We make struck jewellery and want to add a watch fob pendant to our range for wearers of pocket watches. It hangs from the watch chain as an ornament, and is the handle that draws the watch from the pocket.

1. Volume: 20,000 a year.
2. It carries two different stones, each showing at least 12 x 18 mm. The wearer chooses which one faces out, without unhooking anything.
3. Changing over takes one finger, with a force of 0.05 to 0.5 N. The chosen stone then stays put while walking.
4. No decorated surface may rub on another during the change.
5. The pendant is at most 27 mm wide and 8 mm thick.
6. With its own short chain it hangs 70 to 90 mm long.
7. Mass: at most 13 g.
8. It bears a pull of 25 N between pendant and watch chain without lasting bend.
9. The end ring of the customer's watch chain threads through the top of the fob. A 3 mm gauge pin must pass there.
10. The chain offers finger and thumb a flat hold at least 8 mm across, clear of the stones. The rest of the chain should lie flat on a waistcoat.
11. All metal that shows is gold in colour.
12. It is worn daily against cloth and skin, so no metal in it may contain lead or nickel.
13. Our limits: we hold no gold-clad stock, and our forge does not fill details under 1.5 mm.

---

**Which way it turns**

Two stones back to back, and something that turns. The simplest answer is a swivel at the top, so that the whole pendant spins on a vertical axis. But only its own weight, under 0.1 N, would press that joint together. At a friction of 0.2 and a radius of 1 mm, the edge of the pendant would move at about 0.002 N. I need at least 0.05 N, so every step the wearer takes would turn it.

I therefore hang a frame with both stones between the arms of a yoke, on a cross axis at mid-height. The frame is balanced, so its weight doesn't turn it, and the arms can be sprung against it to give a friction that I choose. A detent would click into place, but it means another small piece between the stones. I accept friction alone.

**Thickness and width**

The stones are bought tablets of onyx and carnelian, 14 x 21.4 x 1.5 mm. They stand 2.8 mm apart, which leaves room for the pivot. The lips rise 0.2 mm above the stones, so the frame is 6.2 mm thick. Stones of 2.5 mm would make it 8.2 mm and break the limit.

The lip covers 0.4 mm of each stone's edge, so 13.2 x 20.6 mm shows. Round this goes a reeded border, which makes the frame 18.2 x 25.6 mm. The yoke's arms are 0.9 mm thick and end in outward scrolls, 24.2 mm across.

**A hollow frame**

At 20,000 a year, dies pay. The frame is two identical shells struck in 0.3 mm brass and soldered rim to rim, so one die serves front and back. Solid metal would fill about 120 mm³ more in the frame and 165 mm³ more in the grip link. At 8.5 g/cm³ that is 2.4 g, which takes the fob past 13 g.

Thin shells give a stone no seat, so a liner of flat brass wire, 1.4 x 2.8 mm, runs round inside. Its edges are the seats for both stones. It also lies under a shoulder in each shell, so when one lip is closed the force passes to the opposite shell and not to the other stone. A gap between its ends and a hole opposite let the hollow reeds rinse after soldering and plating.

The shells leave the press with their lips upright. Each stone drops in from outside, and the lip is rolled over it at an inside radius of 1.0 mm, about three thicknesses, which the gold bears.

**Grip on the pivot**

Two short stub pivots would put two soldered positions between the arms, and the grip depends on tenths of a millimetre. One brass tube right through the frame, 18.8 mm long, sets the distance by a single turned length. It stands 0.3 mm proud of the frame at each side, so the arms rub on the tube and never on the ornament. A 0.8 mm bronze wire runs through its 0.9 mm bore and is riveted outside the arms.

Each shoulder of the yoke is bent 0.8° further than it sits, which is 0.17 mm at the pivot. With about 10 mm of free arm, 3EIδ/L³ = 3 x 105,000 x 0.152 x 0.17 / 1,000 = 8 N. Some give in the shoulder lowers that, so I reckon on 5 to 8 N an arm. The tube's end rubs at a mean radius of 0.68 mm. Two arms at a friction of 0.2 give 1.4 to 2.2 N·mm, or 0.11 to 0.17 N at the frame's end, 12.8 mm out.

The price is two close sizes: the tube's length within 0.05 mm and the arms' free span within 0.1 mm. An arm sprung by 0.25 mm is near yield.

**Hanging the yoke**

The pull comes to the yoke's middle and leaves at its two ends. A cast crest soldered over the top stiffens the middle 13 mm. Outside it, 12.5 N at a lever of 3.4 mm bends the 0.9 mm wire to about 130 MPa. The arms' springing isn't in that sum: 8 N at 10 mm bends them to about 240 MPa, and the pull draws them harder onto the tube. The two together must be worked out before release.

I would strike the crest, but its beads go down to 1.2 mm and its ribs are finer still, below what our forge fills. It is lost-wax cast in phosphor bronze. The eye above it is brass wire, hard-soldered in a milled saddle with its seam in the joint.

The crest goes on the yoke with tin-silver solder, because the heat of hard solder would take the spring out of the arms. The joint is lightly loaded: 25 N over at least 26 mm² averages 1 MPa.

**The chain**

Two oval rings lead from the eye to a fan-shaped link, which is the hold for finger and thumb. It is 8.9 mm across and is made of two struck shells, like the frame. A wire loop hooks behind its lower wall, and a curb link is shut into its upper end. Another curb link and a longer top link follow. These three are twisted ovals, so that they lie flat.

Rings and twisted links are phosphor bronze. All but the one in the fan stay unsoldered, since the chain is made up after plating. In a ring the side without the seam takes the whole pull: 25 x 2.4 / 0.269, plus 16 MPa direct, is about 240 MPa. In a curb link I estimate 260 MPa with the twist, and a lasting bend from about 40 N. The eye and the fan's loop see only about 90 MPa, but hard-soldering softens their brass, which then yields near 100 MPa. On a hard snag they may stretch first.

**Gold**

Without clad stock, all metal pieces but one are plated with 5 µm of gold after soldering. The pivot wire goes in bare, because riveting would tear the plating. Its two heads would then show as 1.4 mm bronze studs, so they are pen-plated with nickel-free gold once riveted.

**Order of work**

1. Lay the liner in one shell, close with the other and hard-solder. Drill through in line, then centre and solder the tube.
2. Hard-solder the eye in the crest. Soft-solder the crest and the four scroll beads to the yoke, on a former that holds the arms' free span.
3. Lay loop and curb link in one fan shell, close with the other and hard-solder.
4. Polish and plate.
5. Set the stones. They come after all soldering, because heat cracks them. With the frame dry inside, lay a thin line of clear epoxy round each stone's edge before closing its lip, or water would get in behind. Wipe off what squeezes out.
6. Spring the frame between the arms, push the pointed pivot wire through and rivet it, trying the swivel between blows. Pen-plate both heads.
7. Link up the chain, twisting rings and links sideways to open and close them.

**Check against the brief**

- Volume: met in the choice of processes; dies, formers and benders serve 20,000 a year.
- Stones: met, 13.2 x 20.6 mm showing, with free turning either way.
- Changing force: 0.11 to 0.17 N by calculation, or 0.06 to 0.25 N at the limits of the two close sizes. Friction and arm force are to be tested, as is holding while walking.
- No rubbing: met. The frame clears the top of the yoke by 0.35 mm, or 0.25 mm with all pivot play taken up, and the arms by 0.3 mm.
- Pendant size: met, 24.2 mm wide and 6.2 mm thick.
- Length: met, about 82 mm hung taut.
- Mass: met, about 11 g.
- Pull of 25 N: to be tested. The calculation leaves little to spare in the eye and the fan's loop, whose brass is soft after hard-soldering. Wire of 1.5 mm would see about 60 MPa, but isn't in the model yet. Two sums are still to be done: the fan's 0.3 mm walls, and the yoke under pull and springing together.
- Gauge pin: met, the top link is 4.0 mm wide inside.
- Hold: met at 8.9 mm. How flat the chain lies is to be tested: the fan's loop stands on edge, 5.7 mm high against the fan's 4.6 mm. If it lifts the chain, it must be turned flat, in a wider boss.
- Gold colour: met, yellow on the pendant and rose on the chain. Pen-plating the pivot's two heads costs handwork on 40,000 heads a year.
- Lead and nickel: met in the choice of brass C260, phosphor bronze and solders free of both. The standards allow both alloys a trace of lead, and some a trace of nickel, so batches of both need a certificate, and neither the gold nor any layer under it may hold nickel.

Two weak spots remain. The plating will wear through first where the links rub, and on the pivot's heads, where the pen lays less gold. The pivot's 0.10 mm of play is as much as I would allow.

design.py (build123d, millimetres) builds the pieces and their assembly, and ends with product, the parts list, where each made piece names the folder of its shop programs. Its other words: bodies: what moves as one, the first standing still; joins: how the copies of a body hold; joints: a tree, each at 0 in the pose drawn; holds_by: the pair that keeps a setting, or hand, or load; lifted: off the floor for this move; order: each copy with the way it comes from, and how far; show: about six seconds of the product at work; stands: false if it is held, hung or bolted down; mounted: what a wall, door or bench holds; in_place: wound, tied or threaded where it sits; carries: the load of its use; yearly: how many are made in a year; spec: the ratings, loads, sizes and flows of such a product.

FILE: design.py
from math import acos, cos, degrees, radians, sin, sqrt, tan

from build123d import *


SHEET = 0.3  # all struck shells
SEAM = 0.1  # between the ends of a ring
PLAY = 0.1  # on each side of a stone, and on the bush's diameter for its solder
SOLDER_GAP = 0.05

# Frame
WINDOW_W, WINDOW_H, WINDOW_R = 13.2, 20.6, 0.7
LIP, LIP_R = 0.4, 1.0  # overlap on the stone and inside radius
BORDER_IN, BORDER_R = 0.3, 2.0  # the reeds lie on an arc whose centre is inside the window
REED_R, REED_ANGLES = 0.6, (10, 35, 60)
BAND_R, BAND_RISE, BAND_ARC = 0.7, 0.2, 80  # at the middle of each side
COLLAR_R, COLLAR_RISE, COLLAR_Y = 0.5, 0.1, 0.8  # beside the bands at the pivots
LOBE_R, LOBE_ANGLES = 0.9, (12, 45, 78)  # at each corner

# Stones, and the liner whose edges are their seats
STONE_T, STONE_EDGE = 1.5, 0.8
LINER_T, LINER_H = 1.4, 2.8  # from the window out to the shoulder inside each shell's middle reed
DRAIN = 1.5  # the gap between its ends, and a hole opposite: the hollow reeds rinse through them
SEAT_Z = LINER_H / 2
TABLE_Z = SEAT_Z + STONE_T

# Pivot
PIN_D, BORE, BUSH_D = 0.8, 0.9, 1.7
LEAD_IN = 0.1  # at both mouths of the bush
HEAD_D, HEAD_H = 1.4, 0.6
ARM_X = 9.4  # the arms bear here on the bush's ends, and stand clear of the bands

# Yoke
YOKE_T = 0.9
YOKE_EDGE, GROOVE, GROOVE_ANGLE = 0.25, 0.1, 120
YOKE_DEPTH = 2.5
YOKE_FREE = 0.8  # degrees that each shoulder is bent further: each arm presses the bush with 5 to 8 N
YOKE_X, YOKE_R = ARM_X + YOKE_T / 2, 3.6  # centre line
YOKE_Y = 13.6  # the turning frame clears it by the tolerances and the pivot's play
SCROLL_Y, SCROLL_ANGLE = -2.8, 280
SCROLL_R = YOKE_T  # the tightest curl that the wire takes
SCROLL_X = YOKE_X + SCROLL_R
BEAD_SHANK = 1.0

# Crest
CREST_Y, CREST_TOP = YOKE_Y + YOKE_T / 2 + SOLDER_GAP, 18.6
STEPS = [(0, 1.7, CREST_TOP), (2.35, 1.5, 18.2), (4.4, 1.1, 17.4), (6.1, 0.8, 16.5)]  # x, width, top
STEP_H, GAP_H, WEB_H = YOKE_DEPTH / 2, 1.0, 0.7  # above the parting
STEP_EDGE = 0.2
BEAD_Z = 0.35  # the beads' domes start here, which widens their seat on the yoke
RIDGE_L = 5.6  # the crest's core rises to the eye over this length
SADDLE_D, SADDLE_DEPTH = 1.5, 0.5  # its groove, and how deep the eye's foot lies in it
RIB_R, RIB_RISE, RIB_PITCH = 0.2, 0.08, 0.4
BEADS = [(7.3, 14.8, 1.7), (8.8, 14.3, 1.6), (9.9, 13.2, 1.5), (10.5, 11.9, 1.4), (10.7, 10.7, 1.3), (10.7, 9.6, 1.2)]  # x, y, diameter

# Eye, loop, rings and links, on the centre line of their wire
EYE_WIRE, EYE_R, EYE_CORNER = 1.3, 2.5, 2.0
EYE_Y = CREST_TOP - SADDLE_DEPTH + EYE_WIRE / 2 + EYE_CORNER
LOOP_R, LOOP_BEND, LOOP_HOOK = 2.2, EYE_WIRE, 85  # the fan's loop: its ends pass the wall side by side and splay behind it
LOOP_SPLAY = LOOP_BEND + (EYE_WIRE + SEAM) / 2  # centre of each hook, across
LOOP_NECK = sqrt((LOOP_R + LOOP_BEND) ** 2 - LOOP_SPLAY**2)  # and along
RING_WIRE, RING_L, RING_W = 1.4, 6.2, 4.8
LINK_WIRE, LINK_W, CURB_L, TOP_L = 1.5, 5.5, 7.6, 8.4
LINK_TWIST, LINK_SLOPE = 40, 30  # degrees out of flat at the ends and at the sides

# Fan link, from the centre of its boss
FAN_H = 2.2  # each shell
FAN_L, FAN_EDGE, NECK = 11.9, 0.5, 1.8
FAN_CORNERS = [(NECK / 2, 3.5, 4.4), (5.1, 7.3, 1.2), (3.2, 8.9, 0.8), (2.2, FAN_L, 2.8)]  # x, y, radius
RAYS, RAY_R, RAY_DIP = [(2.6, 34), (3.3, 28), (4.4, 25), (6, 24)], 0.3, 1  # start, angle; they deepen outward
BOSS_R, BOSS_H = 1.5, FAN_H + 0.1
HATCH_COUNT, HATCH_PITCH, HATCH_R = 7, 0.3, 0.12
ENGRAVED = 0.05  # depth of the hatching, and of the rays where they start
LINK_SUNK = 3  # the first curb link is set this far into the fan's end
NOTCH_Y, NOTCH_Z, NOTCH_ANGLE, NOTCH_D = 9.1, 0.85, 47, 1.7  # it points out from the centre of the fan's round end
SLOT_W, SLOT_H = 1.4, 2.9  # in the boss's end, for the neck of the loop
VENT_D = 1.2  # across the boss and in the far end, on the seam: the hollow vents and rinses through

FOB = Pos(Z=3.15)
BACK = Rot(Y=180)
RING_1 = Location((0.2, 24.7, 3.9), (25, -5, -3)) * Rot(90, 90, 0)
RING_2 = Location((0.6, 27.8, 2.8), (-47, 7, 21))
FAN = Location((-0.6, 31, 4.6), (-9, -2, -8))
CURB = Location((1.4, 47.6, 3), (17, 17, 22))
TOP = Location((0.1, 52.6, 3.2), (-22, 16, 4))


def plan(out):
    """The window's outline, moved outward."""
    return RectangleRounded(WINDOW_W + 2 * out, WINDOW_H + 2 * out, WINDOW_R + out)


def make_slab(out, height, edge):
    with BuildPart() as slab:
        with BuildSketch():
            plan(out)
        extrude(amount=height)
        fillet(slab.edges().group_by(Axis.Z)[-1], edge)
    return slab.part


def make_frame_form(inset, top=TABLE_Z, edge=LIP_R):
    """A quarter of the frame shell's outside (inset 0) or inside (inset SHEET), as a solid."""
    x, y = WINDOW_W / 2 - BORDER_IN, WINDOW_H / 2 - BORDER_IN
    corner = Pos(WINDOW_W / 2 - WINDOW_R, WINDOW_H / 2 - WINDOW_R)
    bands = [(Pos(x, 0), BAND_R, BAND_RISE), (Pos(x, COLLAR_Y), COLLAR_R, COLLAR_RISE), (Pos(0, y) * Rot(Z=90), BAND_R, BAND_RISE)]
    bands += [(corner * Rot(Z=angle) * Pos(WINDOW_R - BORDER_IN, 0), LOBE_R, BAND_RISE) for angle in LOBE_ANGLES]
    with BuildPart() as form:
        add(make_slab(LIP + PLAY + SHEET - inset, top + SHEET - inset, edge + SHEET - inset))
        for angle in map(radians, REED_ANGLES):
            reed = REED_R - inset
            add(make_slab(BORDER_R * cos(angle) - BORDER_IN + reed, BORDER_R * sin(angle) + reed, reed))
        for place, radius, rise in bands:
            with BuildSketch(Plane(place)):
                with Locations((BORDER_R + REED_R + rise - radius, 0)):
                    Circle(radius - inset)
            revolve(axis=Axis(place.position, -Plane(place).y_dir), revolution_arc=BAND_ARC)
        Box(WINDOW_H, WINDOW_H, WINDOW_H, align=Align.MIN, mode=Mode.INTERSECT)
    return form.part


def make_frame_shell():
    """Front and back are alike; the lip is drawn as closed over its stone."""
    with BuildPart() as shell:
        add(make_frame_form(0))
        add(make_frame_form(SHEET), mode=Mode.SUBTRACT)
        with BuildSketch():
            plan(0)
        extrude(amount=2 * TABLE_Z, mode=Mode.SUBTRACT)
        Cylinder(BUSH_D / 2, 2 * ARM_X, rotation=(0, 90, 0), mode=Mode.SUBTRACT)
        mirror(about=Plane.YZ)
        mirror(about=Plane.XZ)
    return shell.part


def make_stone():
    return make_slab(LIP, STONE_T, STONE_EDGE)


def liner_path():
    """Round the window, from one side of the gap to the other."""
    x, y = (WINDOW_W + LINER_T) / 2, (WINDOW_H + LINER_T) / 2
    with BuildLine() as path:
        FilletPolyline((DRAIN / 2, -y), (x, -y), (x, y), (-x, y), (-x, -y), (-DRAIN / 2, -y), radius=WINDOW_R + LINER_T / 2)
    return path.wire()


def make_liner():
    # A frame of flat wire: it lies between the shoulders of both shells, and puts them in register
    path = liner_path()
    with BuildPart() as liner:
        with BuildSketch(Plane(path @ 0, x_dir=(0, 0, 1), z_dir=path % 0)):
            Rectangle(LINER_H, LINER_T)
        sweep(path=path)
        Cylinder(BUSH_D / 2, 2 * ARM_X, rotation=(0, 90, 0), mode=Mode.SUBTRACT)
        with Locations((0, WINDOW_H / 2)):
            Cylinder(DRAIN / 2, 3 * LINER_T, rotation=(90, 0, 0), mode=Mode.SUBTRACT)
    return liner.part


def make_bush():
    # One tube right through the frame: its length sets the arms apart, and it guides the pivot wire
    with BuildPart() as bush:
        with BuildSketch():
            Circle((BUSH_D - PLAY) / 2)
            Circle(BORE / 2, mode=Mode.SUBTRACT)
        extrude(amount=ARM_X, both=True)
        chamfer(bush.edges().filter_by(GeomType.CIRCLE).group_by(SortBy.RADIUS)[0], LEAD_IN)
    return bush.part


def make_stud(length):
    """A round head on z = 0 with its shank below."""
    with BuildPart() as stud:
        with BuildSketch(Plane.XZ):
            with BuildLine():
                Polyline((0, HEAD_H), (0, -length), (PIN_D / 2, -length), (PIN_D / 2, 0), (HEAD_D / 2, 0))
                TangentArc((0, HEAD_H), (HEAD_D / 2, 0), tangent=(1, 0))
            make_face()
        revolve(axis=Axis.Z)
    return stud.part


def make_scroll_bead():
    return make_stud(BEAD_SHANK)


def make_pivot_wire():
    # Drawn as riveted; it runs right through, between the stones
    with BuildPart() as wire:
        with Locations((0, 0, ARM_X + YOKE_T)):
            add(make_stud(ARM_X + YOKE_T))
        mirror(about=Plane.XY)
    return wire.part


def yoke_path():
    """From the left curl over the top to the right one."""
    with BuildLine() as path:
        FilletPolyline((-YOKE_X, SCROLL_Y), (-YOKE_X, YOKE_Y), (YOKE_X, YOKE_Y), (YOKE_X, SCROLL_Y), radius=YOKE_R)
        CenterArc((-SCROLL_X, SCROLL_Y), SCROLL_R, 0, -SCROLL_ANGLE)
        CenterArc((SCROLL_X, SCROLL_Y), SCROLL_R, 180, SCROLL_ANGLE)
    return path.wire()


def make_yoke():
    path, flank = yoke_path(), GROOVE * tan(radians(GROOVE_ANGLE / 2))
    with BuildPart() as yoke:
        with BuildSketch(Plane(path @ 0, x_dir=(0, 0, 1), z_dir=path % 0)):
            RectangleRounded(YOKE_DEPTH, YOKE_T, YOKE_EDGE)
            with GridLocations(YOKE_DEPTH, 0, 2, 1):
                Polygon((GROOVE, 0), (0, flank), (-GROOVE, 0), (0, -flank), mode=Mode.SUBTRACT)
        sweep(path=path)
        Cylinder(BORE / 2, 2 * (ARM_X + YOKE_T), rotation=(0, 90, 0), mode=Mode.SUBTRACT)
    return yoke.part


def make_dome(diameter):
    """One face of a bead on the crest."""
    r = diameter / 2
    with BuildPart() as dome:
        with BuildSketch(Plane.XZ):
            with BuildLine():
                Polyline((0, BEAD_Z + r), (0, 0), (r, 0), (r, BEAD_Z))
                CenterArc((0, BEAD_Z), r, 0, 90)
            make_face()
        revolve(axis=Axis.Z)
    return dome.part


def make_crest_form():
    """The crest as cast: solid, and alike on both faces."""
    standing = (Align.CENTER, Align.MIN, Align.MIN)
    with BuildPart() as form:
        for x, width, top in STEPS:
            with BuildPart() as step:
                with Locations((x, CREST_Y)):
                    Box(width, top - CREST_Y, STEP_H, align=standing)
                fillet(step.edges().group_by(Axis.Z)[-1], STEP_EDGE)
        for (left, _, _), (right, _, top) in zip(STEPS, STEPS[1:]):
            with Locations(((left + right) / 2, CREST_Y)):
                Box(right - left, top - CREST_Y, GAP_H, align=standing)
            with Locations(((left + right) / 2, (CREST_Y + top) / 2, GAP_H + RIB_RISE - RIB_R)):
                with GridLocations(0, RIB_PITCH, 1, int((top - CREST_Y) / RIB_PITCH)):
                    Cylinder(RIB_R, right - left, rotation=(0, 90, 0))
        with Locations((0, CREST_Y)):
            Box(RIDGE_L, CREST_TOP - CREST_Y, GAP_H, align=standing)
        with BuildSketch():
            Polygon((STEPS[-1][0], BEADS[-1][1]), *(bead[:2] for bead in BEADS[::-1]), (STEPS[-1][0], BEADS[0][1]), align=None)
        extrude(amount=WEB_H)
        for x, y, diameter in BEADS:
            with Locations((x, y)):
                add(make_dome(diameter))
        with BuildSketch():
            RectangleRounded(2 * (ARM_X + YOKE_T + SOLDER_GAP), 2 * CREST_Y, YOKE_R + YOKE_T / 2 + SOLDER_GAP)
        extrude(amount=YOKE_DEPTH, both=True, mode=Mode.SUBTRACT)
        split(bisect_by=Plane.XY)
        mirror(about=Plane.YZ)
        mirror(about=Plane.XY)
    return form.part


def make_crest():
    # The saddle follows the eye's foot, a solder gap away
    with BuildPart() as crest:
        add(make_crest_form())
        with Locations((0, EYE_Y)):
            add(make_wire(saddle_path(), SADDLE_D), mode=Mode.SUBTRACT)
    return crest.part


def make_fan_form(inset):
    """The fan shell's outside (inset 0) or inside (inset SHEET), as a solid."""
    with BuildPart() as form:
        with BuildSketch():
            with BuildLine():
                FilletPolyline((NECK / 2, 0), *(c[:2] for c in FAN_CORNERS), (0, FAN_L), radius=[c[2] for c in FAN_CORNERS])
                Polyline((0, FAN_L), (0, 0), (NECK / 2, 0))
            make_face()
            mirror(about=Plane.YZ)
            if inset:
                offset(amount=-inset)
        extrude(amount=FAN_H - inset)
        fillet(form.edges().group_by(Axis.Z)[-1], FAN_EDGE - inset)
        for start, angle in RAYS:
            with Locations(Pos(0, start, FAN_H + RAY_R - ENGRAVED) * Rot(Z=-angle) * Rot(X=-90 - RAY_DIP)):
                Cylinder(RAY_R + inset, FAN_L, align=(Align.CENTER, Align.CENTER, Align.MIN), mode=Mode.SUBTRACT)
        split(bisect_by=Plane.YZ)
        mirror(about=Plane.YZ)
        with BuildPart() as boss:
            with BuildSketch():
                Circle(BOSS_R - inset)
            extrude(amount=BOSS_H - inset)
            fillet(boss.edges().group_by(Axis.Z)[-1], FAN_EDGE - inset)
            if not inset:
                with BuildSketch(Plane.XZ):
                    with Locations((0, BOSS_H + HATCH_R - ENGRAVED)), GridLocations(HATCH_PITCH, 0, HATCH_COUNT, 1):
                        Circle(HATCH_R)
                extrude(amount=BOSS_R, both=True, mode=Mode.SUBTRACT)
    return form.part


def notch_plane():
    return Plane((0, NOTCH_Y), x_dir=(0, 0, 1), z_dir=Vector(0, 1).rotate(Axis.Z, NOTCH_ANGLE))


def make_fan_shell():
    # Front and back are alike. Notch and slot are open to the seam, so the shells close over link and loop
    with BuildPart() as shell:
        add(make_fan_form(0))
        add(make_fan_form(SHEET), mode=Mode.SUBTRACT)
        with BuildSketch(notch_plane()):
            SlotCenterToCenter(2 * NOTCH_Z, NOTCH_D)
        extrude(amount=FAN_L, mode=Mode.SUBTRACT)
        with BuildSketch(Plane.XZ):
            SlotOverall(SLOT_H, SLOT_W, rotation=90)
        extrude(amount=BOSS_R, mode=Mode.SUBTRACT)
        Cylinder(VENT_D / 2, 3 * BOSS_R, rotation=(0, 90, 0), mode=Mode.SUBTRACT)
        with Locations((0, FAN_L)):
            Cylinder(VENT_D / 2, 4 * SHEET, rotation=(90, 0, 0), mode=Mode.SUBTRACT)
    return shell.part


def eye_path():
    """Round, with a flat foot that holds the seam, which is soldered shut in the saddle."""
    flat = EYE_R - EYE_CORNER
    with BuildLine() as path:
        Line((SEAM / 2, -EYE_CORNER), (flat, -EYE_CORNER))
        CenterArc((flat, 0), EYE_CORNER, -90, 90)
        CenterArc((0, 0), EYE_R, 0, 180)
        CenterArc((-flat, 0), EYE_CORNER, 180, 90)
        Line((-flat, -EYE_CORNER), (-SEAM / 2, -EYE_CORNER))
    return path.wire()


def saddle_path():
    """The middle of the groove under the eye's foot, from the eye's centre."""
    flat, r = EYE_R - EYE_CORNER, EYE_CORNER + SOLDER_GAP - (SADDLE_D - EYE_WIRE) / 2
    with BuildLine() as path:
        CenterArc((-flat, 0), r, 180, 90)
        Line((-flat, -r), (flat, -r))
        CenterArc((flat, 0), r, -90, 90)
    return path.wire()


def loop_path():
    """An omega: a round bow that runs into a hook at each end."""
    bow = degrees(acos(LOOP_SPLAY / (LOOP_R + LOOP_BEND)))
    with BuildLine() as path:
        CenterArc((LOOP_SPLAY, -LOOP_NECK), LOOP_BEND, 180 + LOOP_HOOK, -LOOP_HOOK - bow)
        CenterArc((0, 0), LOOP_R, -bow, 180 + 2 * bow)
        CenterArc((-LOOP_SPLAY, -LOOP_NECK), LOOP_BEND, bow, -bow - LOOP_HOOK)
    return path.wire()


def ring_path():
    """An oval with its seam in one side."""
    end, r = (RING_L - RING_W) / 2, RING_W / 2
    with BuildLine() as path:
        Line((SEAM / 2, -r), (end, -r))
        CenterArc((end, 0), r, -90, 180)
        Line((end, r), (-end, r))
        CenterArc((-end, 0), r, 90, 180)
        Line((-end, -r), (-SEAM / 2, -r))
    return path.wire()


def link_path(length):
    """A twisted oval with its seam at +y: each quarter is two tangent arcs, from an end to a side."""
    twist, slope = radians(LINK_TWIST), radians(LINK_SLOPE)
    end, across = Vector(0, length / 2, 0), Vector(cos(twist), 0, sin(twist))
    side, along = Vector(LINK_W / 2, 0, 0), Vector(0, -cos(slope), -sin(slope))
    chord, splay = side - end, 2 * (1 - across.dot(along))
    lead = chord.dot(across + along)
    reach = (sqrt(lead**2 + splay * chord.dot(chord)) - lead) / splay
    knee = (end + across * reach + side - along * reach) / 2
    with BuildLine() as path:
        tip = TangentArc(end, knee, tangent=across, mode=Mode.PRIVATE).edge()
        flank = TangentArc(side, knee, tangent=-along, mode=Mode.PRIVATE).edge()
        half = [tip.trim(SEAM / 2 / tip.length, 1), flank, flank.rotate(Axis.X, 180), tip.rotate(Axis.X, 180)]
        add(half + [arc.rotate(Axis.Y, 180) for arc in half])
    return path.wire()


def make_wire(path, diameter):
    with BuildPart() as wire:
        with BuildSketch(Plane(path @ 0, z_dir=path % 0)):
            Circle(diameter / 2)
        sweep(path=path)
    return wire.part


def make_eye():
    return make_wire(eye_path(), EYE_WIRE)


def make_fan_loop():
    return make_wire(loop_path(), EYE_WIRE)


def make_ring():
    return make_wire(ring_path(), RING_WIRE)


def make_curb_link():
    return make_wire(link_path(CURB_L), LINK_WIRE)


def make_top_link():
    return make_wire(link_path(TOP_L), LINK_WIRE)


EYE = FOB * Pos(0, EYE_Y)
LOOP = FAN * Pos(0, SHEET / 2 - BOSS_R - LOOP_NECK) * Rot(0, 90, 180)
FAN_LINK = FAN * Pos(0, FAN_L - LINK_SUNK + (CURB_L + LINK_WIRE) / 2) * Rot(Z=180)

if __name__ == "__main__":
    frame, fan = make_frame_shell(), make_fan_shell()
    stone, bead = make_stone(), make_scroll_bead()
    ring, curb = make_ring(), make_curb_link()
    assembly = Compound(children=[
        FOB * frame,  # Frame shell-1
        FOB * BACK * frame,  # Frame shell-2
        FOB * make_liner(),  # Liner-1
        FOB * Rot(Y=90) * make_bush(),  # Bush-1
        FOB * Pos(Z=SEAT_Z) * stone,  # Onyx-1
        FOB * BACK * Pos(Z=SEAT_Z) * stone,  # Carnelian-1
        FOB * make_yoke(),  # Yoke-1
        *[face * Pos(x, SCROLL_Y, YOKE_DEPTH / 2) * bead for face in (FOB, FOB * BACK) for x in (SCROLL_X, -SCROLL_X)],  # Scroll bead
        FOB * Rot(Y=90) * make_pivot_wire(),  # Pivot wire-1
        FOB * make_crest(),  # Crest-1
        EYE * make_eye(),  # Eye-1
        RING_1 * ring,  # Ring-1
        RING_2 * ring,  # Ring-2
        LOOP * make_fan_loop(),  # Fan loop-1
        FAN * fan,  # Fan shell-1
        FAN * BACK * fan,  # Fan shell-2
        FAN_LINK * curb,  # Curb link-1
        CURB * curb,  # Curb link-2
        TOP * make_top_link(),  # Top link-1
    ])


def gilt(folder, finish="gold", material="brass C260", **more):
    return {"folder": folder, "material": material, "finish": finish, **more}


def linked(name, on, moves, at):
    return {"name": name, "type": "ball", "on": on, "moves": moves, "at": list(at.position), "axis": [0, 0, 1], "slack": True}


def put(way, travel, *copies):
    return {"put": list(copies), "from": list(way), "travel": travel}


UP, DOWN = (0, 0, 1), (0, 0, -1)
STONE = f"tablet {WINDOW_W + 2 * LIP:g} x {WINDOW_H + 2 * LIP:g} x {STONE_T}"

product = {
    "name": "Swivel watch fob",
    "yearly": 20000,
    "pieces": {
        # All alloys are free of lead and nickel, as jewellery must be.
        "Frame shell": gilt("frame_shell", set=True),
        "Liner": gilt("liner"),
        "Bush": gilt("bush"),
        # A lapidary cuts both stones to this size.
        "Onyx": {"bought": f"onyx {STONE}", "material": "stone", "finish": "#1b211c polished stone", "grams": 1.2},
        # The stone on the back is a carnelian
        "Carnelian": {"bought": f"carnelian {STONE}", "material": "stone", "finish": "#9a2f14 polished stone", "grams": 1.2},
        "Yoke": gilt("yoke"),
        "Scroll bead": gilt("scroll_bead"),
        # It goes in bare, so that riveting tears no gold; then both heads are pen-plated.
        "Pivot wire": gilt("pivot_wire", material="phosphor bronze", set=True),
        "Crest": gilt("crest", material="phosphor bronze"),
        "Eye": gilt("eye"),
        # Rings and links are bronze, which bears the rated pull with an open seam.
        "Ring": gilt("ring", "rose gold", "phosphor bronze"),
        "Fan shell": gilt("fan_shell", "rose gold"),
        "Fan loop": gilt("fan_loop", "rose gold"),
        # The middle link and the top one have open seams, by which the chain is made up.
        "Curb link": gilt("curb_link", "rose gold", "phosphor bronze"),
        "Top link": gilt("top_link", "rose gold", "phosphor bronze"),
    },
    "bodies": {
        "top link": ["Top link-1"],
        "curb link": ["Curb link-2"],
        "fan": ["Fan shell-1", "Fan shell-2", "Curb link-1", "Fan loop-1"],
        "upper ring": ["Ring-2"],
        "lower ring": ["Ring-1"],
        "yoke": ["Yoke-1", "Crest-1", "Eye-1", "Pivot wire-1", *(f"Scroll bead-{n}" for n in range(1, 5))],
        "frame": ["Frame shell-1", "Frame shell-2", "Liner-1", "Bush-1", "Onyx-1", "Carnelian-1"],
    },
    # Plating follows all soldering, and the stones are set after that.
    "joins": [
        # Hard silver solder, by torch
        ["Frame shell-1", "Frame shell-2", "solder"],
        ["Bush-1", "Liner-1", "solder"],
        *([f"Frame shell-{n}", other, "solder"] for n in (1, 2) for other in ("Liner-1", "Bush-1")),
        ["Eye-1", "Crest-1", "solder"],
        ["Fan shell-1", "Fan shell-2", "solder"],
        *([f"Fan shell-{n}", other, "solder"] for n in (1, 2) for other in ("Curb link-1", "Fan loop-1")),
        # Tin-silver solder, afterwards: it leaves the arms their temper
        ["Crest-1", "Yoke-1", "solder"],
        *([f"Scroll bead-{n}", "Yoke-1", "solder"] for n in range(1, 5)),
        # The lips are rolled over the stones at a radius of three thicknesses, which the gold bears
        ["Frame shell-1", "Onyx-1", "crimp"],
        ["Frame shell-2", "Carnelian-1", "crimp"],
        ["Pivot wire-1", "Yoke-1", "stake"],
    ],

    "joints": [
        linked("top", "top link", "curb link", CURB * Pos(0, CURB_L / 2)),
        linked("curb", "curb link", "fan", CURB * Pos(0, -CURB_L / 2)),
        linked("loop", "fan", "upper ring", LOOP * Pos(0, LOOP_R)),
        linked("rings", "upper ring", "lower ring", RING_2 * Pos(0, -RING_W / 2)),
        linked("swing", "lower ring", "yoke", EYE * Pos(0, EYE_R)),
        {"name": "swivel", "type": "hinge", "on": "yoke", "moves": "frame", "at": list(FOB.position), "axis": [1, 0, 0],
         "holds_by": ["Yoke-1", "Bush-1"], "lifted": True},
    ],
    "order": [
        {"put": ["Crest-1"]},
        put((0, 1, 0), 4, "Eye-1"),
        put((0, -1, 0), 8, "Yoke-1"),  # soldered on a former that holds the arms at their free span
        put(UP, 4, "Scroll bead-1", "Scroll bead-2"),
        put(DOWN, 4, "Scroll bead-3", "Scroll bead-4"),
        {"group": "frame", "steps": [
            {"put": ["Liner-1"]},
            put(DOWN, 4, "Frame shell-2"),
            put(UP, 4, "Frame shell-1"),  # soldered, then drilled in line through seam and liner
            put((1, 0, 0), 20, "Bush-1"),  # soldered in a nest whose two cheeks centre it
            put(UP, 4, "Onyx-1"),  # the liner passes the setting load to the other shell, which lies in the nest
            put(DOWN, 4, "Carnelian-1"),
        ]},
        put(UP, 8, "@frame"),  # the arms' round edges ride up on the bush's ends
        put((1, 0, 0), 25, "Pivot wire-1"),  # pointed; riveted down until both arms bear on the bush
        {"put": ["Ring-1"], "in_place": "opened"},
        {"group": "fan", "steps": [
            {"put": ["Fan shell-2"]},
            put(Plane(FAN).z_dir, 5, "Curb link-1", "Fan loop-1"),
            put(Plane(FAN).z_dir, 6, "Fan shell-1"),
        ]},
        put((-1, 0, 0), 12, "@fan"),
        {"put": ["Ring-2"], "in_place": "opened"},
        {"put": ["Curb link-2"], "in_place": "opened"},
        {"put": ["Top link-1"], "in_place": "opened"},
    ],
    "show": [
        {"move": {"swivel": 180}, "seconds": 2},
        {"move": {"swing.turn": 10}, "seconds": 0.7},
        {"move": {"swing.turn": -10}, "seconds": 0.9},
        {"move": {"swing.turn": 0}, "seconds": 0.6},
        {"move": {"swivel": 360}, "seconds": 2},
    ],
    "stands": False,
    "mounted": ["Top link-1"],  # it hangs loose on the wearer's watch chain
    "carries": [{"on": ["Frame shell-1", "Frame shell-2"], "newtons": 25, "way": [0, -1, 0]}],
    "spec": {"size": [24, 70, None], "grams": 11},
}
